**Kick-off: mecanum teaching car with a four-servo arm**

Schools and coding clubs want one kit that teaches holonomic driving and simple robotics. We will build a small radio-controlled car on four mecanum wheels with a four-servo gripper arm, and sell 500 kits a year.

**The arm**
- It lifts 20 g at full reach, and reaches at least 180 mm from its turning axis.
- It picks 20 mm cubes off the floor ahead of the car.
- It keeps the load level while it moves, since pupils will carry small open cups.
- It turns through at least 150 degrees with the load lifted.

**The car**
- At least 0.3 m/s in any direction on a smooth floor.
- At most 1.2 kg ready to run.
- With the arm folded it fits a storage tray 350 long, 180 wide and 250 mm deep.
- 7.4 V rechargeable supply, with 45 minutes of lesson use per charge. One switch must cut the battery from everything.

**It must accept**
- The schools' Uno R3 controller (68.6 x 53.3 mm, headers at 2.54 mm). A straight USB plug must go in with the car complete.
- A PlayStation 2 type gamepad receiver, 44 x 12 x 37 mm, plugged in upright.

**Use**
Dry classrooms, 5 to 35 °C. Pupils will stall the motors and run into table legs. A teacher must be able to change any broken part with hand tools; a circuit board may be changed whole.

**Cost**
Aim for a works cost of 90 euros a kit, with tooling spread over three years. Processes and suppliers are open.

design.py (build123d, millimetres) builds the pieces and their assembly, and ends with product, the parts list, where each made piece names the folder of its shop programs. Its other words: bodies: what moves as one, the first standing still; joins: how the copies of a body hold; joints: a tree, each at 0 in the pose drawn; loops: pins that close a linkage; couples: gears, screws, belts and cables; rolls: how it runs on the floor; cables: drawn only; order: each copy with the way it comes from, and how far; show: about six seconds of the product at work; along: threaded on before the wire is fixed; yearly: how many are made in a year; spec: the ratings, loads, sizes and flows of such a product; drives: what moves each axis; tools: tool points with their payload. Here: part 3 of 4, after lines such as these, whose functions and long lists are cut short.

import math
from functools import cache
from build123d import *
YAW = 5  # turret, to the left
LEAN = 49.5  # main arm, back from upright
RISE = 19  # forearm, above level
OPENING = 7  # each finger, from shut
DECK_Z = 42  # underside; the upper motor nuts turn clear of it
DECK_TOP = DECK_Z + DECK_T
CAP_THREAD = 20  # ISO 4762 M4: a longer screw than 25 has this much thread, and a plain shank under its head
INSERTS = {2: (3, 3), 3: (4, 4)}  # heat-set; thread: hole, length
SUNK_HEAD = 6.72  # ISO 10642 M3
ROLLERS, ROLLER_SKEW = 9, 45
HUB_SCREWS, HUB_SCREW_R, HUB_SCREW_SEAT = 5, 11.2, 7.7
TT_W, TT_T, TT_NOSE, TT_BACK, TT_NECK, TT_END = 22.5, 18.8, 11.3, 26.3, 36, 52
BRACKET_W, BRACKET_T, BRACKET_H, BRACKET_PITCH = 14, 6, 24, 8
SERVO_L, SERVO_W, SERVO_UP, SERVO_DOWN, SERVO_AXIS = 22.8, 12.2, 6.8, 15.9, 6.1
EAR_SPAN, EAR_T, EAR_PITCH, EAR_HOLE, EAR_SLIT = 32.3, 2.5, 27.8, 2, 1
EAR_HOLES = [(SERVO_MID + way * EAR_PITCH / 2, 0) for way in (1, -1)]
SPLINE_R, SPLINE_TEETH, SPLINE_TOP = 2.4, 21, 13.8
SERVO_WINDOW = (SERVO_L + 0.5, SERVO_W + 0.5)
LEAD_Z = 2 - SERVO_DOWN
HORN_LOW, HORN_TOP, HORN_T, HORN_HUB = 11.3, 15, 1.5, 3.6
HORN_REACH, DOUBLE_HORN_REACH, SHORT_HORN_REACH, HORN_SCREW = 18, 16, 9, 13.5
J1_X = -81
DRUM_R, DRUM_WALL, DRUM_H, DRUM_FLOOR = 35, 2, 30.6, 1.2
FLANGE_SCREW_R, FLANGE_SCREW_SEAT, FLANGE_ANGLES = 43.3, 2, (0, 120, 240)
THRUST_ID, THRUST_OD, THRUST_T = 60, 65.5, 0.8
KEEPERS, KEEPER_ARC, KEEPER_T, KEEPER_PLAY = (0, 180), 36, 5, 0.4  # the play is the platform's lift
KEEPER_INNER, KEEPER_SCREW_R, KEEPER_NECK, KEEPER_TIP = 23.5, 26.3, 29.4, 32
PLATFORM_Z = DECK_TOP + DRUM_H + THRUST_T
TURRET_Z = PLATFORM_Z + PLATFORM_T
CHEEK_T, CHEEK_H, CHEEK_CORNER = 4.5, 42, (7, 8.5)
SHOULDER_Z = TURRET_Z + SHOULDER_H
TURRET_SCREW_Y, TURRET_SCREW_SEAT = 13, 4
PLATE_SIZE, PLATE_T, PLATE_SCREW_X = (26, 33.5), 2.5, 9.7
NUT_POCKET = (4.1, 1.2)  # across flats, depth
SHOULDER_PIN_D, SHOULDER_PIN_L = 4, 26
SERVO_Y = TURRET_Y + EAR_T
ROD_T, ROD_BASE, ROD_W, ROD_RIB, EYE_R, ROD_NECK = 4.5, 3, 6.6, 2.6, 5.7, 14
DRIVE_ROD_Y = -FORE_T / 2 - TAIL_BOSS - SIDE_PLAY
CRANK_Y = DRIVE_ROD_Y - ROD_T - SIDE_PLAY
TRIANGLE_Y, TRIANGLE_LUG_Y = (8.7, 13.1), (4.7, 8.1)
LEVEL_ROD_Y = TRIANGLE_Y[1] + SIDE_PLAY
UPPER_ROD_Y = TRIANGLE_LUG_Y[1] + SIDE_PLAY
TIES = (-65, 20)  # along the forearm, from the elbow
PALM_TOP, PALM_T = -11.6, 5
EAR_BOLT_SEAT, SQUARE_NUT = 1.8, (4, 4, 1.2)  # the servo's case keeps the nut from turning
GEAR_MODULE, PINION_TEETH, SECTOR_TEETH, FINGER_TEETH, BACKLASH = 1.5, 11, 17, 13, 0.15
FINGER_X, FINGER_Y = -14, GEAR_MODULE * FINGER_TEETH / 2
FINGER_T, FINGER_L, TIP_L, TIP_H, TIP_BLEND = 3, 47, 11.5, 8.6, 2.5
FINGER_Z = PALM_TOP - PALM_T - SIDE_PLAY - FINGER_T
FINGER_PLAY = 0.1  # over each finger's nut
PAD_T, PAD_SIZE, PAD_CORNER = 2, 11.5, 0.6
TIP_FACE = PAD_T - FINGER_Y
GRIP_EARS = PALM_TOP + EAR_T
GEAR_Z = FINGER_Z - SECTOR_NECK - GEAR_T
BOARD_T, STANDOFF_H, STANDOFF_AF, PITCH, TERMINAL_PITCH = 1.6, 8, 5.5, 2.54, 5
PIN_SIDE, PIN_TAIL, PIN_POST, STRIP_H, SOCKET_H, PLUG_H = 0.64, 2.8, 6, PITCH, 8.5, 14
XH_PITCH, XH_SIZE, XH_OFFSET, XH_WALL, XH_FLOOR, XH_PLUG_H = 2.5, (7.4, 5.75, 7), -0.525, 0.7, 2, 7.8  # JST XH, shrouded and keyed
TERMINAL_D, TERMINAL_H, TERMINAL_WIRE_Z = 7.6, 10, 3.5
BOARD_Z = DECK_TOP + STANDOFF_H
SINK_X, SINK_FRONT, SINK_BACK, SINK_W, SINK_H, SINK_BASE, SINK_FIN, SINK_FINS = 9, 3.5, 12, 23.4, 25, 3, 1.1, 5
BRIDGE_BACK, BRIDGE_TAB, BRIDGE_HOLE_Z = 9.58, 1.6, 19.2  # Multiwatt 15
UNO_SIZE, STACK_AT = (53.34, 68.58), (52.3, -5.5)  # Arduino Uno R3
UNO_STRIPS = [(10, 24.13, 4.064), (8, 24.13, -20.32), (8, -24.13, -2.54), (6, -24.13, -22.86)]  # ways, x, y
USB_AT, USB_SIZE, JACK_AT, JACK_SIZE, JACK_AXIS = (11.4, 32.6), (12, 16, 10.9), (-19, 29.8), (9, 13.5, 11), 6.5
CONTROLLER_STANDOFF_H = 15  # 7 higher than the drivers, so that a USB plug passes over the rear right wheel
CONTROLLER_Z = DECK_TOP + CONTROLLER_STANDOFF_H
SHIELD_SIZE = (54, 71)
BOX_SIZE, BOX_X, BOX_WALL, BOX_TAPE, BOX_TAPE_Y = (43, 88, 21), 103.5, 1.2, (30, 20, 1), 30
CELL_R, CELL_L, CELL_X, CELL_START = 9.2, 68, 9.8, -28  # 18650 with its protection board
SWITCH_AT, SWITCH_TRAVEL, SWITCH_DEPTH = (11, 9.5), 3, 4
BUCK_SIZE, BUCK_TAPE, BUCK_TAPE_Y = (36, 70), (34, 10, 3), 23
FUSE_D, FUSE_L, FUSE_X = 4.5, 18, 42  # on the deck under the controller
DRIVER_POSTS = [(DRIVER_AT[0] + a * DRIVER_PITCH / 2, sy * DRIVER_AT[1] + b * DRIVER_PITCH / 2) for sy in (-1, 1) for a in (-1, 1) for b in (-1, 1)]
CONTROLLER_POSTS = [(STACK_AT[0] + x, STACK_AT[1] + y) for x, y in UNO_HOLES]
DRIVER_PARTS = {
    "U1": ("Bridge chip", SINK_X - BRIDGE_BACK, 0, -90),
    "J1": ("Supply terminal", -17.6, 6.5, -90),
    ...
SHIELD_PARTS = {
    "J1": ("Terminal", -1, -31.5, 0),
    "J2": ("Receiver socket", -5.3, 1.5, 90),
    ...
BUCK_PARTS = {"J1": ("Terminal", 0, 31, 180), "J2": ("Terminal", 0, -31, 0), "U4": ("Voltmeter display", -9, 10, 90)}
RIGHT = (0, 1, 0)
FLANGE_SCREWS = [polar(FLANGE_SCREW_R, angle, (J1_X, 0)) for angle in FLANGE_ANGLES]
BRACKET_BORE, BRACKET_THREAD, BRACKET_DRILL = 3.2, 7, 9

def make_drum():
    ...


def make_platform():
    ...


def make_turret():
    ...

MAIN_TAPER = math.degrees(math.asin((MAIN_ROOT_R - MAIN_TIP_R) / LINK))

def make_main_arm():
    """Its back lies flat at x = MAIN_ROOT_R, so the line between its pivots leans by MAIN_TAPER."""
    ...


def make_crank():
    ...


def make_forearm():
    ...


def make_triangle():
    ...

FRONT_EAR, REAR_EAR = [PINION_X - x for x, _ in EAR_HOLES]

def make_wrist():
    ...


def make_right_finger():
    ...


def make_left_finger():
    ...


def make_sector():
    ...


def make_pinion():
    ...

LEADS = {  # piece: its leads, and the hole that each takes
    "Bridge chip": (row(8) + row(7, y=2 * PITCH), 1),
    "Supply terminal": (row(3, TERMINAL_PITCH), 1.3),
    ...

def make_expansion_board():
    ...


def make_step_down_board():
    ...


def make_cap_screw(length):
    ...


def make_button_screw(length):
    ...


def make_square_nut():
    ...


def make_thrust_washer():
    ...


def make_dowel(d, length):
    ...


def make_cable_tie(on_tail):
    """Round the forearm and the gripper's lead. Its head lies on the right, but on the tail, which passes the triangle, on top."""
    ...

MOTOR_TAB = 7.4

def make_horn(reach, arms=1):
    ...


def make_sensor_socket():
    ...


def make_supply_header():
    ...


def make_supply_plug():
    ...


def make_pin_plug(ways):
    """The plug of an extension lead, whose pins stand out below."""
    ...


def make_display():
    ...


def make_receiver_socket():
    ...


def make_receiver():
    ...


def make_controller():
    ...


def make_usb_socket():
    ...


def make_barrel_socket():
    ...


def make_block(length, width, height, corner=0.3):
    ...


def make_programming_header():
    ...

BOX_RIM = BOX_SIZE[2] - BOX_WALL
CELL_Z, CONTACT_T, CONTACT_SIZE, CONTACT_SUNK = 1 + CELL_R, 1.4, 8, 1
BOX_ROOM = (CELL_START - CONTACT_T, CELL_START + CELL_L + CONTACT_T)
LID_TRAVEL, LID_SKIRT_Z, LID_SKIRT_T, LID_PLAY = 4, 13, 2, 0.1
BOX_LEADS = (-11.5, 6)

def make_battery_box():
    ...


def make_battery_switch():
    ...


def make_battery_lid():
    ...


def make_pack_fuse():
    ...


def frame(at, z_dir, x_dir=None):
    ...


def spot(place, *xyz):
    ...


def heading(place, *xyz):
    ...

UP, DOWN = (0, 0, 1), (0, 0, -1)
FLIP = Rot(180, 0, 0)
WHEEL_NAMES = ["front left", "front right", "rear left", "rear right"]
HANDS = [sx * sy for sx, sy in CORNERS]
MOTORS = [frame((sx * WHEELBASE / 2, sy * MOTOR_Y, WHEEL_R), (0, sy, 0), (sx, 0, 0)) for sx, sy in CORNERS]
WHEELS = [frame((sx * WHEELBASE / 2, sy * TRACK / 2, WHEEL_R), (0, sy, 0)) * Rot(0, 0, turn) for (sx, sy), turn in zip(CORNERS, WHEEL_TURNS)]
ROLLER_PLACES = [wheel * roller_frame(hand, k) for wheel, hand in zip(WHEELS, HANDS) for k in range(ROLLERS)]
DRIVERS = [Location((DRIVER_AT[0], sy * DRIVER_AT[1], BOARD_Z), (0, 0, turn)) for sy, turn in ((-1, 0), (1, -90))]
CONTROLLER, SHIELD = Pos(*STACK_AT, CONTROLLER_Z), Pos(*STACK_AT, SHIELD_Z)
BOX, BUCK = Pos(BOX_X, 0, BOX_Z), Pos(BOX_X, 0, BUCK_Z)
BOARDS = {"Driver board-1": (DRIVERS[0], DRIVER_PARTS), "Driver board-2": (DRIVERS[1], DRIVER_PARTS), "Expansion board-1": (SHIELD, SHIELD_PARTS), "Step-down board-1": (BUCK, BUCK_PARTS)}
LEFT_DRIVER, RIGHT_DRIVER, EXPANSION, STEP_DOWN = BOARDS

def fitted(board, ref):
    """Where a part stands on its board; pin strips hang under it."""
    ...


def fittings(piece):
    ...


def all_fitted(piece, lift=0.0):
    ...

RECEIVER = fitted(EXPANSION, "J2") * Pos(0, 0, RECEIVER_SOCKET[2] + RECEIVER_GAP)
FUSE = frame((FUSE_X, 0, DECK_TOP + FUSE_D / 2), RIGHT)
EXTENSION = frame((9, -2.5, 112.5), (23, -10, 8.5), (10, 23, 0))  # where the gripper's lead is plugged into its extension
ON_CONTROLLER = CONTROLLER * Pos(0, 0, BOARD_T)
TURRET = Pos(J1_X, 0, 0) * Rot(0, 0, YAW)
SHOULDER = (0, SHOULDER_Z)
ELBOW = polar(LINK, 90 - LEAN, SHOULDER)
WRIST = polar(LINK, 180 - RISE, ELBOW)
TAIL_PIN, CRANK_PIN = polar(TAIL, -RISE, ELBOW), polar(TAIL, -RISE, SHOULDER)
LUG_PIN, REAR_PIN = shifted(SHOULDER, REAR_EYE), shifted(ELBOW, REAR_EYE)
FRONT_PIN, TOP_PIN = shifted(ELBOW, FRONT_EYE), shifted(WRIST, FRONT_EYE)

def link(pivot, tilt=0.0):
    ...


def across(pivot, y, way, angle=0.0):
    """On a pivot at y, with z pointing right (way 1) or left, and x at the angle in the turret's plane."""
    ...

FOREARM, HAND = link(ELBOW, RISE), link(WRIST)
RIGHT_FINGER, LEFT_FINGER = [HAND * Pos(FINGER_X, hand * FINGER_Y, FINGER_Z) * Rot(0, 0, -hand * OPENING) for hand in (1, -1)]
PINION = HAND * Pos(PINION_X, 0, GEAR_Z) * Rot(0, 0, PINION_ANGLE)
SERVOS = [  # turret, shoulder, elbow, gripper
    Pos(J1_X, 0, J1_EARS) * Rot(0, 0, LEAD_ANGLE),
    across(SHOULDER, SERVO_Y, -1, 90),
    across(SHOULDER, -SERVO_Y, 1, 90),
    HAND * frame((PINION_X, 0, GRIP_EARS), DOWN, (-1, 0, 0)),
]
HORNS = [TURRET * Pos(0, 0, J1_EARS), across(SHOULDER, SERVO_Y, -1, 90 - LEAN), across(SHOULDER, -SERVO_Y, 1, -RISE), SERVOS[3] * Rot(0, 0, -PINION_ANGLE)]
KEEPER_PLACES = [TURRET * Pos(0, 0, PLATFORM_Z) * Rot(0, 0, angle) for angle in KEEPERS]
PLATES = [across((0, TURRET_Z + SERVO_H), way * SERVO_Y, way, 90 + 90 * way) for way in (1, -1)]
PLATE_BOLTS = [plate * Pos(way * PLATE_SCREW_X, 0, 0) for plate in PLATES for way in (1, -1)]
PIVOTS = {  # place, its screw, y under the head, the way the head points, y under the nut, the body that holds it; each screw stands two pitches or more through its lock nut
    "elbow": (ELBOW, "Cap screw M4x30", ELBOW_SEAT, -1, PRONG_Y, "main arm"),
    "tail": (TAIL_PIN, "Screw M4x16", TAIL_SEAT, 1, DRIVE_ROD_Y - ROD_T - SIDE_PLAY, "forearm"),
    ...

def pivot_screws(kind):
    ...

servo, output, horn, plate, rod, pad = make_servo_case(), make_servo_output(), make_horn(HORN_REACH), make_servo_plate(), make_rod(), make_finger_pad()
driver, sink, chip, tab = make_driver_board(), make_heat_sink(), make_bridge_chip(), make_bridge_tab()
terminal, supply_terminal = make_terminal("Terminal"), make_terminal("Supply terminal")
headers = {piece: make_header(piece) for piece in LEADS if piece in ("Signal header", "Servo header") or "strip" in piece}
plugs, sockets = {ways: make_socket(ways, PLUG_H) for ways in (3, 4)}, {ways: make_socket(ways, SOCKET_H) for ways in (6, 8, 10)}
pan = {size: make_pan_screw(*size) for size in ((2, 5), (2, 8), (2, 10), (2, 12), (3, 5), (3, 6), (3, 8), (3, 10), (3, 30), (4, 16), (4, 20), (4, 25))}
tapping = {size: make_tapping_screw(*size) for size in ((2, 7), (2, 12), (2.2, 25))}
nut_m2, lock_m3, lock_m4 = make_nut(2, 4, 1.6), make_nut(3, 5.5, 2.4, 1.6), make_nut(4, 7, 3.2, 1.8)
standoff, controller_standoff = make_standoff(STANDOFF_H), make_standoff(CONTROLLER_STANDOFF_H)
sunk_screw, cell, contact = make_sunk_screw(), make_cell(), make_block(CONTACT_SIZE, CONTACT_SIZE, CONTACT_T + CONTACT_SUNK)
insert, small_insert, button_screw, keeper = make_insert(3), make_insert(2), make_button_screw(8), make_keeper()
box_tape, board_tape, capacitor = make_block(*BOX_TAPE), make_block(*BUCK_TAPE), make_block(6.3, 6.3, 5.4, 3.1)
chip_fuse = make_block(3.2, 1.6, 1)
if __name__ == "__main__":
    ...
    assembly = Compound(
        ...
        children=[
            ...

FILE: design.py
            *[Pos(x, y, DECK_TOP) * controller_standoff for x, y in CONTROLLER_POSTS],  # Controller standoff
            *[Pos(x, y, DECK_Z) * FLIP * pan[3, 6] for x, y in DRIVER_POSTS],  # Standoff screw
            *[Pos(x, y, DECK_Z) * FLIP * sunk_screw for x, y in CONTROLLER_POSTS],  # Sunk screw
            *[Pos(x, y, z + BOARD_T) * pan[3, 5] for posts, z in ((DRIVER_POSTS, BOARD_Z), (CONTROLLER_POSTS[:3], CONTROLLER_Z)) for x, y in posts],  # Board screw
            *[place * driver for place in DRIVERS],  # Driver board
            *[place * Pos(SINK_X, 0, BOARD_T) * sink for place in DRIVERS],  # Heat sink
            *[place * chip for place in all_fitted("Bridge chip")],  # Bridge chip
            *[place * tab for place in all_fitted("Bridge chip")],  # Bridge tab
            *[place * frame((0, BRIDGE_BACK - BRIDGE_TAB, BRIDGE_HOLE_Z), (0, -1, 0)) * pan[3, 6] for place in all_fitted("Bridge chip")],  # Sink screw
            *[place * terminal for place in all_fitted("Terminal")],  # Terminal
            *[place * supply_terminal for place in all_fitted("Supply terminal")],  # Supply terminal
            *[place * chip_fuse for place in all_fitted("Motor fuse")],  # Motor fuse
            *[place * chip_fuse for place in all_fitted("Servo fuse")],  # Servo fuse
            *[place * headers["Signal header"] for place in all_fitted("Signal header")],  # Signal header
            *[place * headers["Servo header"] for place in all_fitted("Servo header")],  # Servo header
            fitted(EXPANSION, "J6") * make_supply_header(),  # Supply header-1
            *[place * plugs[4] for place in all_fitted("Signal header", STRIP_H)],  # Signal plug
            *[place * plugs[3] for place in all_fitted("Servo header", STRIP_H)],  # Servo plug
            fitted(EXPANSION, "J6") * Pos(0, 0, XH_FLOOR) * make_supply_plug(),  # Supply plug-1
            EXTENSION * plugs[3],  # Gripper plug-1
            EXTENSION * FLIP * make_pin_plug(3),  # Extension plug-1
            CONTROLLER * make_controller(),  # Controller-1
            *[ON_CONTROLLER * Location((x, y, 0), (0, 0, 90)) * sockets[ways] for ways, x, y in UNO_STRIPS if ways == 6],  # Controller socket 6 way
            *[ON_CONTROLLER * Location((x, y, 0), (0, 0, 90)) * sockets[ways] for ways, x, y in UNO_STRIPS if ways == 8],  # Controller socket 8 way
            *[ON_CONTROLLER * Location((x, y, 0), (0, 0, 90)) * sockets[ways] for ways, x, y in UNO_STRIPS if ways == 10],  # Controller socket 10 way
            ON_CONTROLLER * Pos(*USB_AT) * make_usb_socket(),  # Controller USB socket-1
            ON_CONTROLLER * Pos(*JACK_AT) * make_barrel_socket(),  # Controller barrel socket-1
            ON_CONTROLLER * Pos(-6, -12, 0) * make_block(7, 7, 1.2),  # Controller chip-1
            ON_CONTROLLER * Pos(-10, -25, 0) * make_block(11, 4.6, 3.6, 2.2),  # Controller crystal-1
            ON_CONTROLLER * Pos(1.3, -30.6, 0) * make_programming_header(),  # Controller header-1
            *[ON_CONTROLLER * Pos(-17, y, 0) * capacitor for y in (8, 15)],  # Controller capacitor
            SHIELD * make_expansion_board(),  # Expansion board-1
            *[place * headers["Pin strip 6 way"] for place in all_fitted("Pin strip 6 way")],  # Pin strip 6 way
            *[place * headers["Pin strip 8 way"] for place in all_fitted("Pin strip 8 way")],  # Pin strip 8 way
            *[place * headers["Pin strip 10 way"] for place in all_fitted("Pin strip 10 way")],  # Pin strip 10 way
            fitted(EXPANSION, "J3") * make_sensor_socket(),  # Sensor socket-1
            fitted(EXPANSION, "J2") * make_receiver_socket(),  # Receiver socket-1
            RECEIVER * make_receiver(),  # Receiver-1
            *[Pos(BOX_X, way * BOX_TAPE_Y, DECK_TOP) * box_tape for way in (-1, 1)],  # Box tape
            BOX * make_battery_box(),  # Battery box-1
            *[BOX * frame((way * CELL_X, y - end * CONTACT_SUNK, CELL_Z), (0, end, 0)) * contact for way in (-1, 1) for y, end in zip(BOX_ROOM, (1, -1))],  # Cell contact
            BOX * frame((SWITCH_AT[0] + SWITCH_TRAVEL / 2, SWITCH_DEPTH - BOX_SIZE[1] / 2, SWITCH_AT[1]), (0, -1, 0)) * make_battery_switch(),  # Battery switch-1
            *[BOX * frame((way * CELL_X, CELL_START + CELL_L * (way > 0), CELL_Z), (0, -way, 0)) * cell for way in (-1, 1)],  # Cell
            BOX * Pos(0, 0, BOX_RIM) * make_battery_lid(),  # Battery lid-1
            FUSE * make_pack_fuse(),  # Pack fuse-1
            *[BUCK * Pos(0, way * BUCK_TAPE_Y, -BUCK_TAPE[2]) * board_tape for way in (-1, 1)],  # Board tape
            BUCK * make_step_down_board(),  # Step-down board-1
            fitted(STEP_DOWN, "U4") * make_display(),  # Voltmeter display-1
            Pos(J1_X, 0, DECK_TOP) * make_drum(),  # Drum-1
            *[Pos(x, y, DECK_TOP + FLANGE_SCREW_SEAT) * pan[3, 10] for x, y in FLANGE_SCREWS],  # Drum screw
            *[Pos(x, y, DECK_Z) * FLIP * lock_m3 for x, y in FLANGE_SCREWS],  # Drum nut
            Pos(J1_X, 0, DECK_TOP + DRUM_H) * make_thrust_washer(),  # Thrust washer-1
            *[place * servo for place in SERVOS],  # Servo
            *[place * output for place in HORNS],  # Servo output
            HORNS[0] * make_horn(DOUBLE_HORN_REACH, arms=2),  # Double horn-1
            *[place * horn for place in HORNS[1:3]],  # Horn
            HORNS[3] * make_horn(SHORT_HORN_REACH),  # Short horn-1
            *[place * tapping[2, 7] for place in (*[SERVOS[0] * Pos(x, y, EAR_T) for x, y in EAR_HOLES], HAND * Pos(FRONT_EAR, 0, GRIP_EARS))],  # Ear screw
            HAND * Pos(REAR_EAR, 0, PALM_TOP - PALM_T + EAR_BOLT_SEAT) * FLIP * pan[2, 10],  # Ear bolt-1
            HAND * Pos(REAR_EAR, 0, GRIP_EARS) * make_square_nut(),  # Ear nut-1
            HORNS[1] * Pos(HORN_SCREW, 0, HORN_TOP - HORN_T) * FLIP * tapping[2, 7],  # Arm horn screw-1
            HORNS[2] * Pos(HORN_SCREW, 0, HORN_TOP - HORN_T) * FLIP * pan[2, 5],  # Crank horn screw-1
            HORNS[2] * Pos(HORN_SCREW, 0, HORN_TOP) * FLIP * small_insert,  # Crank insert-1
            TURRET * Pos(0, 0, PLATFORM_Z) * make_platform(),  # Platform-1
            *[TURRET * Pos(0, way * TURRET_SCREW_Y, TURRET_Z) * insert for way in (1, -1)],  # Platform insert
            *[place * keeper for place in KEEPER_PLACES],  # Keeper
            *[place * Pos(KEEPER_SCREW_R, 0, 0) * FLIP * small_insert for place in KEEPER_PLACES],  # Keeper insert
            *[place * Pos(KEEPER_SCREW_R, 0, -KEEPER_T) * FLIP * pan[2, 8] for place in KEEPER_PLACES],  # Keeper screw
            HORNS[0] * Pos(0, 0, HORN_TOP) * pan[2, 5],  # Turret horn screw-1
            TURRET * Pos(0, 0, TURRET_Z) * make_turret(),  # Turret-1
            *[TURRET * Pos(0, way * TURRET_SCREW_Y, TURRET_Z + TURRET_SCREW_SEAT) * button_screw for way in (1, -1)],  # Turret screw
            *[place * plate for place in PLATES],  # Servo plate
            *[place * Pos(0, 0, PLATE_T) * pan[2, 12] for place in PLATE_BOLTS],  # Plate screw
            *[place * Pos(0, 0, NUT_POCKET[1] - EAR_T - CHEEK_T) * FLIP * Rot(0, 0, 30) * nut_m2 for place in PLATE_BOLTS],  # Plate nut
            across(SHOULDER, -SHOULDER_PIN_L / 2, 1) * make_dowel(SHOULDER_PIN_D, SHOULDER_PIN_L),  # Shoulder pin-1
            link(SHOULDER, LEAN - MAIN_TAPER) * make_main_arm(),  # Main arm-1
            link(SHOULDER, RISE) * make_crank(),  # Crank-1
            FOREARM * make_forearm(),  # Forearm-1
            FOREARM * Pos(TIES[0], 0, 0) * make_cable_tie(on_tail=False),  # Cable tie-1
            FOREARM * Pos(TIES[1], 0, 0) * make_cable_tie(on_tail=True),  # Tail tie-1
            link(ELBOW) * make_triangle(),  # Triangle-1
            across(CRANK_PIN, DRIVE_ROD_Y, -1, 90 - LEAN) * rod,  # Rod-1
            across(LUG_PIN, LEVEL_ROD_Y, 1, 90 - LEAN) * rod,  # Rod-2
            across(FRONT_PIN, UPPER_ROD_Y, 1, 180 - RISE) * rod,  # Rod-3
            HAND * make_wrist(),  # Wrist-1
            *[place * make_cap_screw(30) for place in pivot_screws("Cap screw M4x30")],  # Cap screw M4x30
            *[place * make_cap_screw(20) for place in pivot_screws("Cap screw M4x20")],  # Cap screw M4x20
            *[place * pan[4, 25] for place in pivot_screws("Screw M4x25")],  # Screw M4x25
            *[place * pan[4, 20] for place in pivot_screws("Screw M4x20")],  # Screw M4x20
            *[place * pan[4, 16] for place in pivot_screws("Screw M4x16")],  # Screw M4x16
            *[across(at, y, -way) * lock_m4 for at, _, _, way, y, _ in PIVOTS.values()],  # Lock nut
            RIGHT_FINGER * make_right_finger(),  # Right finger-1
            LEFT_FINGER * make_left_finger(),  # Left finger-1
            LEFT_FINGER * Pos(0, 0, GEAR_Z - FINGER_Z) * make_sector(),  # Sector-1
            PINION * make_pinion(),  # Pinion-1
            HORNS[3] * Pos(0, 0, HORN_TOP) * pan[2, 5],  # Pinion screw-1
            *[place * frame((TIP_L / 2 - FINGER_L, hand * TIP_FACE, TIP_H - PAD_SIZE / 2), (0, -hand, 0)) * pad for place, hand in ((RIGHT_FINGER, 1), (LEFT_FINGER, -1))],  # Finger pad
            HAND * Pos(FINGER_X, FINGER_Y, PALM_TOP) * make_button_screw(16),  # Right finger screw-1
            HAND * Pos(FINGER_X, -FINGER_Y, PALM_TOP) * make_button_screw(20),  # Left finger screw-1
            *[HAND * Pos(FINGER_X, y, z - FINGER_PLAY) * FLIP * lock_m3 for y, z in ((FINGER_Y, FINGER_Z), (-FINGER_Y, GEAR_Z))],  # Finger nut
        ]
    )


# Product

PLA = {"material": "PLA", "finish": "#8f969c plastic"}
YELLOW, BLACK, BLUE = "#ffd21e plastic", "#26282c plastic", "#2f7fe0 plastic"
GEARMOTOR = "130-size yellow gear motor 1:48, 4-6 V, 200 rpm, 0.078 N m stalled, double shaft"
SERVO = "hobby servo micro 9 g, plastic gears, 0.15 N m"
UNO = "Arduino Uno R3 controller board, 7-12 V"
HOLDER = "battery holder with switch 2 x 18650, 88 x 43 x 21, 7.4 V"
BRIDGE = "L298N dual H-bridge, Multiwatt 15, 46 V 2 A"


def made(name, material, finish):
    return {name: {"folder": name.lower().replace(" ", "_").replace("-", "_"), "material": material, "finish": finish}}


def bought(name, what, material, finish, grams, **more):
    return {name: {"bought": what, "material": material, "finish": finish, "grams": grams, **more}}


def tapped(d, pitch, start, end):
    return {"male": False, "d": d, "pitch": pitch, "from": [0, 0, start], "to": [0, 0, end]}


def pivot_screw(kind, what, length):
    """A plain M4 screw, which forms its own thread in the PLA that it passes, and takes its nut beyond."""
    name, shank = f"{kind} M4x{length}", length - CAP_THREAD if kind == "Cap screw" else 0
    grip = round(min(abs(nut - head) for _, screw_name, head, _, nut, _ in PIVOTS.values() if screw_name == name), 2)
    threads = [{**tapped(4, pitch, start, end), "male": True} for pitch, start, end in ((-0.7, -shank, -grip), (0.7, -grip, -length))]
    return bought(name, f"{what} M4 x {length}", "zinc steel", "zinc steel", round(1.05 + 0.099 * length, 1), threads=threads)


PRINTED = ["Drum", "Platform", "Keeper", "Turret", "Servo plate", "Main arm", "Crank", "Forearm", "Rod", "Triangle", "Wrist", "Right finger", "Left finger", "Sector", "Pinion"]
HUBS = [f"{half} hub {hand} hand" for half in ("Outer", "Inner") for hand in ("left", "right")]
# The machine screws that have no lock nut are bought with a nylon locking patch, which the standards' names leave out
STANDARD = {
    "Bracket screw": "ISO7045 M3x8", "Motor screw": "ISO7045 M3x30", "Motor nut": "ISO10511 M3", "Roller pin": "ISO2338 1.5x30",
    "Hub screw": "TAPPING 2x12", "Wheel screw": "TAPPING 2.2x25", "Standoff screw": "ISO7045 M3x6",
    "Board screw": "ISO7045 M3x5", "Sink screw": "ISO7045 M3x6", "Drum screw": "ISO7045 M3x10", "Drum nut": "ISO10511 M3",
    "Ear screw": "TAPPING 2x7", "Ear bolt": "ISO7045 M2x10", "Arm horn screw": "TAPPING 2x7", "Crank horn screw": "ISO7045 M2x5", "Turret horn screw": "ISO7045 M2x5",
    "Keeper screw": "ISO7045 M2x8", "Turret screw": "ISO7380 M3x8",
    "Plate screw": "ISO7045 M2x12", "Plate nut": "ISO4032 M2", "Shoulder pin": "ISO2338 4x26", "Lock nut": "ISO10511 M4",
    "Pinion screw": "ISO7045 M2x5", "Right finger screw": "ISO7380 M3x16", "Left finger screw": "ISO7380 M3x20", "Finger nut": "ISO10511 M3",  # a 2 mm key passes the wrist's top eye
}
pieces = {name: {"bought": size, "finish": "zinc steel"} for name, size in STANDARD.items()}
pieces.update({f"{piece} insert": {"bought": f"INSERT M{d}x{INSERTS[d][1]}", "finish": "brass"} for piece, d in (("Platform", 3), ("Keeper", 2), ("Crank", 2))})

for entry in [
    made("Deck", "FR4", "#16191e plastic"),
    made("Motor bracket", "aluminium 6061-T6", "aluminium"),
    *[made(name, "ABS", YELLOW) for name in HUBS],
    made("Hub cap", "ABS", BLACK),
    made("Coupler", "acetal (POM)", "white plastic"),
    made("Roller core", "PP", "black plastic"),
    made("Roller tyre", "TPE", "#55575b rubber"),
    *[made(name, **PLA) for name in PRINTED],
    made("Finger pad", "foam", "black foam"),
    made("Driver board", "FR4", "red"),
    made("Expansion board", "FR4", "#1d3a30 plastic"),
    made("Step-down board", "FR4", "blue"),
    made("Heat sink", "aluminium 6063-T6", "#1b1c1f anodised"),
    bought("Gearbox", GEARMOTOR, "ABS", "#e8c61c plastic", 11),
    bought("Wheel motor", GEARMOTOR, "zinc steel", "zinc steel", 17),
    bought("Motor strap", GEARMOTOR, "PC", "clear", 0.4, flexible=True),
    bought("Wheel shaft", GEARMOTOR, "nylon", "white plastic", 1),
    bought("Servo", SERVO, "PC", "#2440b4 plastic", 8.3),
    bought("Servo output", SERVO, "acetal (POM)", "white plastic", 0.3, threads=[tapped(2, 0.4, SPLINE_TOP, SPLINE_TOP - 4.4)]),
    bought("Double horn", "double-arm servo horn, 21 teeth", "nylon", "white plastic", 0.5),
    bought("Horn", "single-arm servo horn, 21 teeth", "nylon", "white plastic", 0.4),
    bought("Short horn", "single-arm servo horn, 21 teeth, cut to 9 mm", "nylon", "white plastic", 0.2),  # the fitter snips a stock horn to length
    bought("Sunk screw", "countersunk screw M3 x 6, nylon", "nylon", "black plastic", 0.07, threads=[{**tapped(3, 0.5, 1.5 - SUNK_HEAD / 2, -6), "male": True}]),  # its soft cone spares the laminate
    *[
        bought(name, f"hexagon standoff M3 x {height}, female-female, 5.5 across flats, brass", "brass", "brass", grams, threads=[tapped(3, 0.5, z, height / 2) for z in (0, height)])
        for name, height, grams in (("Standoff", STANDOFF_H, 1.4), ("Controller standoff", CONTROLLER_STANDOFF_H, 2.5))
    ],
    *[pivot_screw("Cap screw", "socket cap screw ISO 4762", length) for length in (20, 30)],
    *[pivot_screw("Screw", "pan head screw ISO 7045", length) for length in (16, 20, 25)],
    bought("Ear nut", "square nut DIN 562 M2", "zinc steel", "zinc steel", 0.12, threads=[tapped(2, 0.4, 0, SQUARE_NUT[2])]),
    bought("Thrust washer", f"ptfe washer {THRUST_ID} x {THRUST_OD} x {THRUST_T}", "PTFE", "white plastic", 0.95),
    *[bought(name, "cable tie 2.5 x 100, nylon, 80 N", "nylon", "white plastic", 0.15, flexible=True) for name in ("Cable tie", "Tail tie")],
    bought("Bridge chip", BRIDGE, "epoxy", "black plastic", 3),
    bought("Bridge tab", BRIDGE, "copper", "tin", 2),
    bought("Terminal", "terminal block, 2 poles, pcb 5.00 mm, 300 V, 10 A", "nylon", BLUE, 1.6),
    bought("Supply terminal", "terminal block, 3 poles, pcb 5.00 mm, 300 V, 10 A", "nylon", BLUE, 2.4),
    *[bought(f"{use} header", f"pin header 1 x {ways}, 2.54 mm, 3 A", "brass", "black plastic", 0.07 * ways) for use, ways in (("Signal", 4), ("Servo", 3))],
    *[bought(f"{use} plug", f"crimp socket plug 1 x {ways}, 2.54 mm, 3 A", "nylon", "black plastic", 0.15 * ways) for use, ways in (("Signal", 4), ("Servo", 3))],
    *[bought(f"Pin strip {ways} way", f"pin header 1 x {ways}, 2.54 mm, 3 A", "brass", "black plastic", 0.07 * ways) for ways in (6, 8, 10)],
    bought("Supply header", "shrouded header JST B2B-XH-A, 2 ways, keyed, 3 A", "nylon", "black plastic", 0.25),
    bought("Supply plug", "crimp plug JST XHP-2, 2 ways, keyed, 3 A", "nylon", "black plastic", 0.25),
    bought("Gripper plug", "crimp socket plug 1 x 3, 2.54 mm, 3 A", "nylon", "black plastic", 0.45),
    bought("Extension plug", "crimp pin plug 1 x 3, 2.54 mm, 3 A", "nylon", "black plastic", 0.5),
    bought("Sensor socket", "pin socket 1 x 4, 2.54 mm, surface-mount, 3 A", "nylon", "#e6d84a plastic", 0.4),
    bought("Receiver socket", "PlayStation 2 controller socket, 9 pins, upright", "ABS", BLACK, 5),
    bought("Receiver", "2.4 GHz gamepad receiver, PlayStation 2 plug, 3.3 V", "ABS", "#33363b plastic", 13),
    bought("Voltmeter display", "LED display, 3 digits 0.36 in, common cathode", "epoxy", "#d9dadc plastic", 2.5),
    bought("Controller", UNO, "FR4", "#17506e plastic", 14),
    *[bought(f"Controller socket {ways} way", UNO, "nylon", "black plastic", 0.1 * ways) for ways in (6, 8, 10)],
    bought("Controller USB socket", UNO, "steel", "nickel", 3.5),
    bought("Controller barrel socket", UNO, "nylon", "black plastic", 1.5),
    bought("Controller chip", UNO, "epoxy", "black plastic", 0.2),
    bought("Controller crystal", UNO, "steel", "nickel", 0.5),
    bought("Controller header", UNO, "brass", "brass", 0.4),
    bought("Controller capacitor", UNO, "aluminium", "aluminium", 0.3),
    bought("Cell", "protected lithium-ion cell 18650, 18.4 x 68, 3.7 V, 1500 mAh", "steel", "#2f9a5a plastic", 39),
    bought("Battery box", HOLDER, "ABS", BLACK, 25.5),
    bought("Cell contact", HOLDER, "spring steel", "nickel", 0.4),
    bought("Battery switch", HOLDER, "ABS", "#4a4c50 plastic", 0.1),
    bought("Battery lid", "sliding lid of the 2 x 18650 holder", "ABS", BLACK, 6),
    bought("Pack fuse", "resettable in-line fuse, 3 A hold, 6 A trip, 16 V", "PVC", "black plastic", 0.6),
    bought("Motor fuse", "resettable fuse, surface-mount 1206, 0.35 A hold, 0.75 A trip, 16 V", "epoxy", "black plastic", 0.01),
    bought("Servo fuse", "resettable fuse, surface-mount 1206, 0.25 A hold, 0.5 A trip, 16 V", "epoxy", "black plastic", 0.01),
    bought("Box tape", "double-sided foam tape 1 mm", "foam", "black foam", 0.1),
    bought("Board tape", "double-sided foam tape 3 mm", "foam", "black foam", 0.15),
]:
    pieces.update(entry)
pieces["Motor bracket"]["threads"] = [{**tapped(3, 0.5, 0, 0), "from": [x, 0, 0], "to": [x, 0, -BRACKET_THREAD]} for x in (-BRACKET_PITCH / 2, BRACKET_PITCH / 2)]


def copies(piece, *numbers):
    return [f"{piece}-{n}" for n in numbers]


def some(piece, count, batch=0):
    """The batch-th run of count copies."""
    return copies(piece, *range(batch * count + 1, (batch + 1) * count + 1))


def hub(half, wheel):
    hand = HANDS[wheel]
    return f"{half} hub {'left' if hand > 0 else 'right'} hand-{HANDS[: wheel + 1].count(hand)}"


def fitting(board, ref):
    piece = BOARDS[board][1][ref][0]
    return f"{piece}-{fittings(piece).index((board, ref)) + 1}"


def hardware(pivot):
    """A pivot's screw and its nut."""
    before, kind = list(PIVOTS.values())[: list(PIVOTS).index(pivot)], PIVOTS[pivot][1]
    return f"{kind}-{sum(p[1] == kind for p in before) + 1}", f"Lock nut-{len(before) + 1}"


TIE_COPIES = ["Cable tie-1", "Tail tie-1"]
CONTROLLER_COPIES = [copy for name in pieces if pieces[name].get("bought") == UNO for copy in some(name, 2 if name in ("Controller socket 8 way", "Controller capacitor") else 1)]
bodies = {
    "chassis": ["Deck-1"],
    "switch": ["Battery switch-1"],
    "turret": [
        "Platform-1", "Turret horn screw-1", "Double horn-1", "Servo output-1", "Turret-1", "Shoulder pin-1", "Servo-2", "Servo-3", *some("Plate screw", 4), *some("Plate nut", 4),
        *[copy for piece in ("Keeper", "Keeper insert", "Keeper screw", "Turret screw", "Platform insert", "Servo plate") for copy in some(piece, 2)],
    ],
    "main arm": ["Main arm-1", "Horn-1", "Arm horn screw-1", "Servo output-2"],
    "crank": ["Crank-1", "Horn-2", "Crank horn screw-1", "Crank insert-1", "Servo output-3"],
    "forearm": ["Forearm-1", *TIE_COPIES],
    "triangle": ["Triangle-1"],
    "drive rod": ["Rod-1"],
    "levelling rod": ["Rod-2"],
    "upper rod": ["Rod-3"],
    "wrist": ["Wrist-1", "Servo-4", "Ear screw-3", "Ear bolt-1", "Ear nut-1", "Right finger screw-1", "Left finger screw-1", *some("Finger nut", 2)],
    "pinion": ["Pinion-1", "Short horn-1", "Servo output-4", "Pinion screw-1"],
    "left finger": ["Left finger-1", "Sector-1", "Finger pad-2"],
    "right finger": ["Right finger-1", "Finger pad-1"],
}
for name, pivot in PIVOTS.items():
    bodies[pivot[-1]] += hardware(name)
for w, name in enumerate(WHEEL_NAMES):
    bodies[f"{name} wheel"] = [hub("Outer", w), hub("Inner", w), *[f"{piece}-{w + 1}" for piece in ("Wheel shaft", "Coupler", "Hub cap", "Wheel screw")], *some("Hub screw", HUB_SCREWS, w), *some("Roller pin", ROLLERS, w)]
bodies.update({f"roller {n}": [f"Roller tyre-{n}", f"Roller core-{n}"] for n in range(1, len(ROLLER_PLACES) + 1)})

ARM_AXIS = heading(TURRET, 0, 1, 0)
# Shoulder and elbow limit one another: the controller keeps main arm and forearm 40 to 140 degrees apart, and each range is listed whole
LEAN_RANGE, RISE_RANGE = (-90, 50), (-75, 26)  # at the low end of both, the pads reach down to 11 above the floor and the lowest screw clears it by 2
OPEN_RANGE = (-1, 25)  # past shut, it takes up the gears' play and squeezes the pads
GEARING = SECTOR_TEETH / PINION_TEETH


def hinge(name, on, moves, at, axis, **more):
    return {"name": name, "type": "hinge", "on": on, "moves": moves, "at": at, "axis": list(axis), **more}


def on_arm(pivot, y=0.0):
    return spot(TURRET, pivot[0], y, pivot[1])


joints = [
    *[hinge(f"{name} wheel", "chassis", f"{name} wheel", spot(place, 0, 0, 0), (0, -1, 0)) for name, place in zip(WHEEL_NAMES, WHEELS)],
    hinge("turret", "chassis", "turret", [J1_X, 0, PLATFORM_Z], UP, range=[-90 - YAW, 90 - YAW]),
    hinge("shoulder", "turret", "main arm", on_arm(SHOULDER), ARM_AXIS, range=[v - LEAN for v in LEAN_RANGE], after={"elbow": -RISE}),
    hinge("elbow", "turret", "crank", on_arm(SHOULDER, CRANK_Y), ARM_AXIS, range=[v - RISE for v in RISE_RANGE], after={"shoulder": -25 - LEAN}),
    hinge("forearm pivot", "main arm", "forearm", on_arm(ELBOW), ARM_AXIS),
    hinge("triangle pivot", "main arm", "triangle", on_arm(ELBOW, sum(TRIANGLE_Y) / 2), ARM_AXIS),
    hinge("crank pin", "crank", "drive rod", on_arm(CRANK_PIN, DRIVE_ROD_Y - ROD_T / 2), ARM_AXIS),
    hinge("lug pin", "turret", "levelling rod", on_arm(LUG_PIN, LEVEL_ROD_Y + ROD_T / 2), ARM_AXIS),
    hinge("front eye", "triangle", "upper rod", on_arm(FRONT_PIN, UPPER_ROD_Y + ROD_T / 2), ARM_AXIS),
    hinge("wrist", "forearm", "wrist", on_arm(WRIST), ARM_AXIS),
    hinge("grip", "wrist", "pinion", spot(PINION, 0, 0, 0), DOWN, range=[(v - OPENING) * GEARING for v in OPEN_RANGE]),
    hinge("left finger", "wrist", "left finger", spot(LEFT_FINGER, 0, 0, 0), UP),
    hinge("right finger", "wrist", "right finger", spot(RIGHT_FINGER, 0, 0, 0), UP),
    {"name": "power switch", "type": "slide", "on": "chassis", "moves": "switch", "at": spot(BOX, SWITCH_AT[0], -BOX_SIZE[1] / 2, SWITCH_AT[1]), "axis": [-1, 0, 0], "range": [0, SWITCH_TRAVEL]},
    *[hinge(f"roller {n + 1}", f"{WHEEL_NAMES[n // ROLLERS]} wheel", f"roller {n + 1}", spot(place, 0, 0, 0), heading(place, 0, 0, 1)) for n, place in enumerate(ROLLER_PLACES)],
]

# Electrics
#   7.4 V, 2 A steady: two protected 18650 cells through the box's slide switch, which is the robot's stop, and a 3 A resettable fuse in the red lead.
#       From there one chain runs to the step-down board, the right driver, the left driver, and through the loom to the expansion board's keyed socket
#       and the controller's VIN. No pole takes more than two wires, crimped in one twin ferrule. With all eight motors stalled the pack gives about 5 A, until their own fuses trip.
#   5 V, 3 A: step-down board to the expansion board's terminal, and through a 2.6 A resettable fuse, and one of 0.25 A for each, to the four servo headers (0.7 A each, stalled without it).
#   5 V and 3.3 V logic: the controller's regulators feed the receiver (D9, D10, D12, D13) and the sensor socket (A4); each driver has a 78M05 of its own.
#       A5 reads a third of the pack's voltage through two resistors on the expansion board.
#   Wheel motors, 1 A stalled: one bridge each (2 A), through a 0.35 A resettable fuse; the left driver takes the left pair and the right driver the right pair; four signal wires a driver.
#       One input of each bridge has a PWM pin, the other sets the direction: front left D3 and D2, rear left D5 and D4, front right D6 and D7, rear right D11 and D8.
#       The controller ramps the duty, and on a full pack stops at 85 %: less the bridge's 1.6 V, that gives 5.8 V. The limit rises to 100 % as the pack falls to 7.4 V.
#   Servos: elbow A0, shoulder A1, gripper A2, turret A3, timed by Timer 1, each by its own three-wire lead; their potentiometers are the only encoders.
#       Once the arm has been held out for 10 s, the controller parks it upright.
#       Plus is the middle wire, so a plug that is turned round does no harm; nor does a turned signal plug, which carries no supply.
#       The shoulder's servo is ordered with a 300 mm lead, the others with the usual 250. The leads of shoulder and elbow stand in free bows;
#       with the turret turned 90 away from them they need 280 (round the lug and the receiver) and 226.
#   Cells: to charge them, switch off, slide the lid, and lay it behind the tail with the step-down board on it. Each of the board's three pairs has a loop for that:
#       the 5 V pair beside the box, the two pack pairs under the controller
SERVO_WIRE, POWER_WIRE, WRAP_D, FERRULE_D, SLEEVE_D = 1.1, 1.5, 4.6, 3.4, 2.5
CHEEK_BEND = [(0.1, 0.8, 3.3), (1.2, 3.6, 5), (5.5, 7, 4), (14, 8, 0)]  # back, outward, up
BROWN, RED, ORANGE, DARK = "#6b4038 plastic", "#e0384a plastic", "#f2a23c plastic", "black plastic"
LEAD = (BROWN, RED, ORANGE)


def on(body, place, *points):
    return [(body, spot(place, *point)) for point in points]


def fixed(*points):
    return on("chassis", Pos(), *points)


def tangents(way):
    points = [Vector(p) for _, p in way]
    steps = [(b - a).normalized() for a, b in zip(points, points[1:])]
    lengths = [(b - a).length for a, b in zip(points, points[1:])]
    return [steps[0], *[(a * m + b * n).normalized() for a, b, n, m in zip(steps, steps[1:], lengths, lengths[1:])], steps[-1]]


def cable(d, finish, way):
    rounded = lambda v: [round(c, 3) for c in v]
    return {"d": d, "finish": finish, "through": [[body, rounded(p), rounded(t)] for (body, p), t in zip(way, tangents(way))]}


def wires(d, finishes, way, flats, ends=(None, None)):
    """Wires side by side along one way. flats: the direction across them from a numbered point on; ends: their pitch in the plugs."""
    sides, now = [], None
    for k, t in enumerate(tangents(way)):
        wanted = flats.get(k, flats.get(k - len(way)))
        new = Vector(wanted) if wanted else now
        new = (new - t * new.dot(t)).normalized()
        now = -new if now is not None and k < len(way) - 2 and new.dot(now) < 0 else new
        sides.append(now * ((ends[0] if k < 2 else ends[1] if k >= len(way) - 2 else None) or d))
    return [cable(d, finish, [(body, Vector(p) + s * (n - (len(finishes) - 1) / 2)) for (body, p), s in zip(way, sides)]) for n, finish in enumerate(finishes)]


def into_plug(board, ref):
    top = XH_FLOOR + XH_PLUG_H if BOARDS[board][1][ref][0] == "Supply header" else STRIP_H + PLUG_H
    return on("chassis", fitted(board, ref), (0, 0, top + 3), (0, 0, top - 2))


def into_terminal(board, ref, x=0.0, z=0.0):
    return on("chassis", fitted(board, ref), (x, -TERMINAL_D / 2 - 1.5, TERMINAL_WIRE_Z + z), (x, -1, TERMINAL_WIRE_Z + z))


def twin(board, upper):
    """Into the plus and ground poles of a supply terminal, where one pair lies over the other."""
    return into_terminal(board, "J1", sum(x for x, _ in supply_poles(board)) / 2, POWER_WIRE / 2 * (1 if upper else -1))


def supply_poles(board):
    return LEADS[BOARDS[board][1]["J1"][0]][0][:2]


def plus_first(board):
    return heading(fitted(board, "J1"), 1, 0, 0)


def into_extension(way):
    return on("chassis", EXTENSION, (0, 0, way * (PLUG_H + 3)), (0, 0, way * (PLUG_H - 2)))


def from_servo(body, n):
    return on(body, SERVOS[n], (SERVO_AXIS - 1, 0, LEAD_Z), (SERVO_AXIS + 1, 0, LEAD_Z))


def from_cheek(n, way):
    """The lead of the servo in the right (way 1) or left cheek rises, bends outward, and turns to the back."""
    return from_servo("turret", n) + on("turret", TURRET, *[(back, way * (SERVO_Y - LEAD_Z + out), SHOULDER_Z + SERVO_AXIS + up) for back, out, up in CHEEK_BEND])


def servo_lead(n, way, ref, flats=None):
    return wires(SERVO_WIRE, LEAD, way + into_plug(EXPANSION, ref), {0: heading(SERVOS[n], 0, 1, 0), -2: (1, 0, 0), **(flats or {})}, (None, PITCH))


def power_pair(way, first, last, ends=(TERMINAL_PITCH, TERMINAL_PITCH), flats=None):
    return wires(POWER_WIRE, (RED, DARK), way, {0: first, -2: last, **(flats or {})}, ends)


def motor_pair(w, board, ref, way):
    tabs = on("chassis", MOTORS[w], (-TT_END - 3, 0, TT_T / 2), (-TT_END, 0, TT_T / 2))
    return power_pair(into_terminal(board, ref)[::-1] + fixed(*way) + tabs, heading(fitted(board, ref), 1, 0, 0), UP, (TERMINAL_PITCH, 2 * MOTOR_TAB))


LOOM = fixed((12, 20, 107), (28, 21.5, 111), (47, 23, 113), (60, 21, 112))
TURRET_WRAP = fixed((-46, 35, 69), (-33, 38, 87), (-14, 34, 99))
GRIPPER_WRAP = on("forearm", FOREARM, (37, -12, 11)) + on("drive rod", Pos(), (20, -12, 157), (37, -12, 144)) + fixed((38, -12, 130), (32, -11.5, 122))
EXTENSION_WRAP = fixed((-14, 7, 103), (-25, 10, 95), (-29, 19, 88), (-21, 26, 88), (-11, 23, 97), (-2, 20.5, 104))  # slack for the arm's reach
LEFT_WRAP = fixed((0, 12, 104), (-12, -4, 101), (-20, -17, 92), (-22, -28, 83))
RIGHT_WRAP = fixed((-2, 26, 103), (-11, 38, 96), (-9, 46, 86))
ALONG_FOREARM = on("forearm", FOREARM, (-72, -8, 3), (TIES[0], -4.2, 0), (-58, -4.2, -0.5), (-35, -4.4, 1), (-16, -5.5, 6), (0, -7, 10), (12, -5, 4.5), (TIES[1], -4.2, 0), (26, -6.5, 4))
GRIPPER_LEAD = from_servo("wrist", 3) + on("wrist", HAND, (-43, 0, 9), (-36, -3, 13.5), (-20, -7, 13), (-4, -11.5, 9)) + ALONG_FOREARM + GRIPPER_WRAP
BESIDE_FUSE = FUSE_D / 2 + POWER_WIRE / 2 + 0.2  # the black lead passes it
BOX_OUTLET = on("chassis", BOX, *[(BOX_LEADS[0], y - BOX_SIZE[1] / 2, BOX_LEADS[1]) for y in (2.5, -1)])
FUSE_IN, FUSE_OUT = [on("chassis", FUSE, *[(BESIDE_FUSE / 2, 0, way * (FUSE_L / 2 + more)) for more in (2, -1.5)]) for way in (-1, 1)]
RED_IN, BLACK_IN = power_pair(BOX_OUTLET + fixed((85, -49, 51.5), (72, -43, 49), (59, -29, 48.5), (47, -19, 48)) + FUSE_IN, DOWN, (1, 0, 0), (None, BESIDE_FUSE))
FUSE_LOOP = fixed((43.5, 17.5, 47.6), (49, 20.5, 48), (54.5, 17.5, 48.5), (56, 11, 48.5), (56, -10, 48.5), (58, -15, 48.5), (63, -17, 48.5), (68, -15, 48.5), (70, -10, 48.5), (70, 25, 48.5), (73, 38, 50))
DRIVER_LOOP = fixed((71, 36, 54), (70, 25, 54), (70, 7, 54), (68, 2, 54), (63, 0, 54), (58, 2, 54), (56, 7, 54), (55, 30, 54), (49, 41, 54))
BESIDE_BOX = (STACK_AT[0] + SHIELD_SIZE[0] / 2 + BOX_X - BOX_SIZE[0] / 2) / 2
SERVO_SUPPLY_LOOP = fixed(*[(BESIDE_BOX, y, z) for y, z in ((-43, 60), (-38, 60), (-12, 60), (-7.8, 61.8), (-6, 66), (-7.8, 70.2), (-12, 72), (-38, 72))])
RED_OUT, BLACK_OUT = power_pair(FUSE_OUT[::-1] + FUSE_LOOP + fixed((79, 45, 55), (90, 49, 64), (100, 45, 72)) + twin(STEP_DOWN, upper=False), (1, 0, 0), plus_first(STEP_DOWN), (BESIDE_FUSE, TERMINAL_PITCH), {6: UP, -3: UP})
SHOULDER_BOW = [(-47, 62, 109), (-12, 66, 109), (21, 61, 116), (44, 56, 123), (69, 45, 133), (89, 30, 140), (96, 13, 138), (93, -4, 131), (84, -18, 118), (71, -29, 105)]  # it swings wide to the right, for the full left turn
ELBOW_BOW = [(-42, -52, 111.5), (-13, -55, 109.5), (30, -58, 111), (66, -68, 122), (87, -76, 134), (95, -72, 133), (80, -52, 116), (67, -38, 101)]
SINGLE_TERMINALS = [(STEP_DOWN, "J2"), (EXPANSION, "J1")]
SIGNALS = ("white plastic", "#f0d030 plastic", ORANGE, RED)
cables = [
    *servo_lead(0, from_servo("chassis", 0) + on("chassis", SERVOS[0], (18, 0, LEAD_Z + 1), (31, 0, LEAD_Z + 5), (39, 0, LEAD_Z + 7)) + TURRET_WRAP + LOOM + fixed((68, 8, 112), (66, -16, 104)), "J10"),
    *servo_lead(1, from_cheek(1, 1) + fixed(*SHOULDER_BOW), "J8", {6: UP, -6: (1, 0, 1), -3: (1, 0, 0)}),
    *servo_lead(2, from_cheek(2, -1) + fixed(*ELBOW_BOW), "J7", {6: UP}),
    *wires(SERVO_WIRE, LEAD, GRIPPER_LEAD + into_extension(1), {0: heading(SERVOS[3], 0, 1, 0), 7: heading(FOREARM, 0, 0, 1), 13: heading(FOREARM, 0, 0, 1), -2: heading(EXTENSION, 1, 0, 0)}, (None, PITCH)),
    *wires(SERVO_WIRE, LEAD, into_extension(-1)[::-1] + EXTENSION_WRAP + LOOM + fixed((70, 6, 114), (66, -20, 105)) + into_plug(EXPANSION, "J9"), {0: heading(EXTENSION, 1, 0, 0), -2: (1, 0, 0)}, (PITCH, PITCH)),
    *wires(SERVO_WIRE, SIGNALS, into_plug(LEFT_DRIVER, "J4")[::-1] + LEFT_WRAP[::-1] + LOOM + fixed((65, 8, 105)) + into_plug(EXPANSION, "J4"), {0: RIGHT, -2: RIGHT}, (PITCH, PITCH)),
    *wires(SERVO_WIRE, SIGNALS, into_plug(RIGHT_DRIVER, "J4")[::-1] + RIGHT_WRAP[::-1] + LOOM + fixed((65, 15, 103)) + into_plug(EXPANSION, "J5"), {0: (1, 0, 0), -2: RIGHT}, (PITCH, PITCH)),
    RED_IN,
    RED_OUT,
    {**BLACK_IN, "through": BLACK_IN["through"] + BLACK_OUT["through"]},
    *power_pair(twin(STEP_DOWN, upper=True)[::-1] + fixed((100, 47, 75), (88, 52, 68), (77, 46, 58)) + DRIVER_LOOP + fixed((36, 45, 58), (27, 47, 62), (19, 57, 59), (9, 57, 57.5)) + twin(RIGHT_DRIVER, upper=False), plus_first(STEP_DOWN), plus_first(RIGHT_DRIVER), flats={5: UP}),
    *power_pair(twin(LEFT_DRIVER, upper=False)[::-1] + fixed((-36, -20, 61), (-35, -29, 71)) + LEFT_WRAP[::-1] + fixed((3, 19, 105)) + RIGHT_WRAP + fixed((-2, 56, 74), (3, 57, 63)) + twin(RIGHT_DRIVER, upper=True), plus_first(LEFT_DRIVER), plus_first(RIGHT_DRIVER)),
    *power_pair(twin(LEFT_DRIVER, upper=True)[::-1] + fixed((-33, -20, 63), (-32, -28, 72)) + LEFT_WRAP[::-1] + LOOM + fixed((68, 13, 99)) + into_plug(EXPANSION, "J6"), plus_first(LEFT_DRIVER), RIGHT, (TERMINAL_PITCH, XH_PITCH)),
    *[cable(FERRULE_D, DARK, into_terminal(board, "J1", x)) for board in (STEP_DOWN, RIGHT_DRIVER, LEFT_DRIVER) for x, _ in supply_poles(board)],
    *power_pair(into_terminal(STEP_DOWN, "J2")[::-1] + fixed((103, -44, 74), (97, -50, 69), (88, -51, 63), (82.5, -48, 60.5)) + SERVO_SUPPLY_LOOP + fixed((76, -48, 73), (63, -53, 76), (53, -50, 77.5)) + into_terminal(EXPANSION, "J1"), (1, 0, 0), (1, 0, 0), flats={4: UP}),
    *[cable(SLEEVE_D, DARK, into_terminal(board, ref, x)) for board, ref in SINGLE_TERMINALS for x, _ in LEADS["Terminal"][0]],  # ferrules
    *motor_pair(0, LEFT_DRIVER, "J2", [(-9, -56, 54), (-2, -55, 47), (-1.5, -53, 39), (1, -44, 32)]),
    *motor_pair(2, LEFT_DRIVER, "J3", [(-4, 0, 59), (16, -1, 61), (22, -14, 66), (21, -40, 62), (10, -54, 52), (2, -55, 45), (1.5, -53, 38), (-1, -44, 31)]),
    *motor_pair(1, RIGHT_DRIVER, "J2", [(-31, 40, 56), (-24, 53, 56), (-8, 55, 52), (-2, 55, 45), (-1.5, 53, 38), (1, 44, 31)]),
    *motor_pair(3, RIGHT_DRIVER, "J3", [(25, 38, 55), (21, 52, 52), (8, 55, 51), (2, 55, 45), (1.5, 53, 38), (-1, 44, 31)]),
    *[cable(WRAP_D, DARK, way) for way in (TURRET_WRAP + LOOM, GRIPPER_WRAP, EXTENSION_WRAP + LOOM, LEFT_WRAP[::-1] + LOOM, RIGHT_WRAP[::-1] + LOOM)],  # spiral wrap
]

# Order of assembly
ARM_RIGHT, ARM_LEFT, ARM_BACK = ARM_AXIS, heading(TURRET, 0, -1, 0), heading(TURRET, 1, 0, 0)
UP_THE_ARM = heading(link(SHOULDER, LEAN), 0, 0, 1)


def put(names, way=None, travel=30):
    names = [names] if isinstance(names, str) else names
    return {"put": names, "from": list(way), "travel": travel} if way else {"put": names}


def group(name, steps, way, travel=30):
    return [{"group": name, "steps": steps}, put(f"@{name}", way, travel)]


def motor_steps(w):
    out, back = heading(MOTORS[w], 0, 0, 1), heading(MOTORS[w], 0, 0, -1)
    unit = [put([f"{piece}-{w + 1}" for piece in ("Gearbox", "Wheel motor", "Motor strap", "Wheel shaft")]), put(f"Motor bracket-{w + 1}", back, 15)]
    return group(f"{WHEEL_NAMES[w]} drive", [*unit, put(some("Motor screw", 2, w), out, 35), put(some("Motor nut", 2, w), back, 10)], DOWN)


def wheel_steps(w):
    out, back, steps = heading(WHEELS[w], 0, 0, 1), heading(WHEELS[w], 0, 0, -1), [put(hub("Inner", w))]
    for n in range(w * ROLLERS + 1, (w + 1) * ROLLERS + 1):
        along = heading(ROLLER_PLACES[n - 1], 0, 0, 1)
        steps += group(f"roller {n}", [put(f"Roller core-{n}"), put(f"Roller tyre-{n}", along), put(f"Roller pin-{n}", along)], along, 35)
    steps += [put(hub("Outer", w), out, 15), put(some("Hub screw", HUB_SCREWS, w), back, 22), put(f"Hub cap-{w + 1}", out, 10)]
    return [put(f"Coupler-{w + 1}", out, 12), *group(f"{WHEEL_NAMES[w]} wheel", steps, out, 45), put(f"Wheel screw-{w + 1}", out, 32)]


def driver_steps(n, board):
    front = heading(DRIVERS[n - 1], -1, 0, 0)
    chip = group(f"bridge {n}", [put([f"Bridge chip-{n}", f"Bridge tab-{n}"]), put(f"Heat sink-{n}", heading(DRIVERS[n - 1], 1, 0, 0), 10), put(f"Sink screw-{n}", front, 10)], UP, 10)
    return group(f"driver {n}", [put(board), *chip, put([fitting(board, ref) for ref in DRIVER_PARTS if ref != "U1"], UP, 10)], UP)


def pivot_steps(name):
    (bolt, nut), way = hardware(name), PIVOTS[name][3]
    return [put(bolt, heading(TURRET, 0, way, 0), 35), put(nut, heading(TURRET, 0, -way, 0), 10)]


strips = [fitting(EXPANSION, ref) for ref, part in SHIELD_PARTS.items() if part[0].startswith("Pin strip")]
order = [
    put("Deck-1"),
    put(some("Standoff", 8) + some("Controller standoff", 4), UP, 10),
    put(some("Standoff screw", 8) + some("Sunk screw", 4), DOWN, 10),
    *[step for w in range(4) for step in (*motor_steps(w), put(some("Bracket screw", 2, w), UP, 15))],
    *[step for w in range(4) for step in wheel_steps(w)],
    *driver_steps(1, LEFT_DRIVER),
    *driver_steps(2, RIGHT_DRIVER),
    put("Pack fuse-1", UP),
    put(CONTROLLER_COPIES, UP),
    put(some("Board screw", 11), UP),
    *group("expansion board", [put(EXPANSION), put(strips, DOWN, 10), put([name for ref in SHIELD_PARTS if (name := fitting(EXPANSION, ref)) not in strips], UP, 10)], UP),
    put("Receiver-1", UP, 15),
    put(some("Box tape", 2), UP),
    put(["Battery box-1", "Battery switch-1", *some("Cell contact", 4)], UP),
    put(some("Cell", 2), UP),
    {"group": "lid", "steps": [put(STEP_DOWN), put([fitting(STEP_DOWN, ref) for ref in BUCK_PARTS], UP, 10), put(some("Board tape", 2), DOWN, 10), put("Battery lid-1", DOWN, 10)]},
    {"put": ["@lid"], "path": [[0, -LID_TRAVEL, 0], [0, 0, 15]]},
    *group(
        "base",
        [
            put("Drum-1"),
            {"put": ["Servo-1", "Servo output-1"], "path": [heading(SERVOS[0], 0, SERVO_WINDOW[1], 0), [0, 0, 35]]},
            put(some("Ear screw", 2), UP, 20),
            put("Thrust washer-1", UP, 10),
            *group("platform", [put("Platform-1"), put(some("Platform insert", 2), UP, 10), put(some("Keeper insert", 2), DOWN, 10)], UP, 10),
            put(some("Keeper", 2), DOWN, 40),
            put(some("Keeper screw", 2), DOWN, 40),
            put("Double horn-1", UP, 15),
            put("Turret horn screw-1", UP, 15),
        ],
        UP,
    ),
    put(some("Drum screw", 3), UP, 40),
    put(some("Drum nut", 3), DOWN, 10),
    *group("turret", [put("Turret-1"), put(some("Plate nut", 2), ARM_LEFT, 5), put(some("Plate nut", 2, 1), ARM_RIGHT, 5)], UP, 15),
    put(some("Turret screw", 2), UP, 45),
    put("Rod-2", ARM_BACK),
    *pivot_steps("lug"),
    *group("main arm", [put("Main arm-1"), put("Horn-1", ARM_RIGHT, 10), put("Arm horn screw-1", ARM_RIGHT, 10)], UP, 45),
    put("Shoulder pin-1", ARM_LEFT, 45),
    {"group": "crank", "steps": [put("Crank-1"), put("Crank insert-1", ARM_LEFT, 10), put("Horn-2", ARM_LEFT, 10), put("Crank horn screw-1", ARM_LEFT, 10)]},
    {"put": ["@crank"], "path": [heading(TURRET, 0, -3.2, 0), [0, 0, 45]]},
    put(["Servo-2", "Servo output-2"], ARM_RIGHT, 20),
    put(["Servo-3", "Servo output-3"], ARM_LEFT, 20),
    *[step for n, out in enumerate((ARM_RIGHT, ARM_LEFT)) for step in (put(f"Servo plate-{n + 1}", out, 22), put(some("Plate screw", 2, n), out, 15))],
    put("Forearm-1", UP_THE_ARM),
    put("Triangle-1", UP),
    *pivot_steps("elbow"),
    put("Rod-1", ARM_BACK),
    *pivot_steps("crank"),
    *pivot_steps("tail"),
    *pivot_steps("rear eye"),
    *group(
        "gripper",
        [
            put("Wrist-1"),
            {"put": ["Servo-4", "Servo output-4"], "path": [[0, 0, 12], heading(TURRET, -30, 0, 0)]},
            put("Ear screw-3", UP, 25),
            put("Ear nut-1", ARM_BACK, 8),
            put("Ear bolt-1", DOWN, 15),
            {"put": ["Right finger screw-1"], "path": [[0, 0, 16.5], heading(TURRET, 0, 15, 0)]},
            put("Left finger screw-1", UP, 25),
            *group("right finger", [put("Right finger-1"), put("Finger pad-1", heading(RIGHT_FINGER, 0, -1, 0), 5)], DOWN, 15),
            *group("left finger", [put("Left finger-1"), put("Finger pad-2", heading(LEFT_FINGER, 0, 1, 0), 5), put("Sector-1", DOWN, 10)], DOWN, 20),
            put(some("Finger nut", 2), DOWN, 15),
            put("Pinion-1", DOWN, 15),
            put("Short horn-1", DOWN, 15),
            put("Pinion screw-1", DOWN, 15),
        ],
        heading(TURRET, -1, 0, 0),
    ),
    *pivot_steps("wrist"),
    put("Rod-3", ARM_RIGHT, 15),
    *pivot_steps("front eye"),
    *pivot_steps("wrist top"),
    *[put(name, UP, 10) for use in ("Signal", "Servo", "Supply") for name in [some(f"{use} plug", len(fittings(f"{use} header")))]],
    put("Extension plug-1", (0, -1, 0)),
    put("Gripper plug-1", heading(EXTENSION, 0, 0, 1), 8),
    {"put": TIE_COPIES, "in_place": "tied"},
]

product = {
    "name": "Mecanum car with a four-servo arm",
    "yearly": 500,
    "pieces": pieces,
    "bodies": bodies,
    "joins": [
        *[[f"Roller tyre-{n}", f"Roller core-{n}", "overmould"] for n in range(1, len(ROLLER_PLACES) + 1)],
        *[[fitting(board, ref), board, "solder"] for board, (_, parts) in BOARDS.items() for ref in parts],
        *[[f"{use} plug-{n}", f"{use} header-{n}", "press"] for use in ("Signal", "Servo", "Supply") for n in range(1, len(fittings(f"{use} header")) + 1)],
        *[[f"Pin strip {ways} way-{n}", f"Controller socket {ways} way-{n}", "press"] for ways, n in ((6, 1), (8, 1), (8, 2), (10, 1))],
        *[[name, "Controller-1", "solder"] for name in CONTROLLER_COPIES[1:]],
        ["Gripper plug-1", "Extension plug-1", "press"],
        ["Receiver-1", "Receiver socket-1", "press"],
        *[[insert, host, "press"] for use, count, host in (("Platform", 2, "Platform-1"), ("Keeper", 2, "Platform-1"), ("Crank", 1, "Crank-1")) for insert in some(f"{use} insert", count)],  # pressed in hot, so that the plastic flows into the knurl
        *[[tape, other, "glue"] for tape in some("Box tape", 2) for other in ("Deck-1", "Battery box-1")],  # tapes and pads stick by their own adhesive
        *[[tape, other, "glue"] for tape in some("Board tape", 2) for other in ("Battery lid-1", STEP_DOWN)],
        *[[contact, "Battery box-1", "press"] for contact in some("Cell contact", 4)],
        ["Battery lid-1", "Battery box-1", "snap"],
        ["Finger pad-1", "Right finger-1", "glue"],
        ["Finger pad-2", "Left finger-1", "glue"],
        *[[name, "Forearm-1", "tie"] for name in TIE_COPIES],
    ],
    "joints": joints,
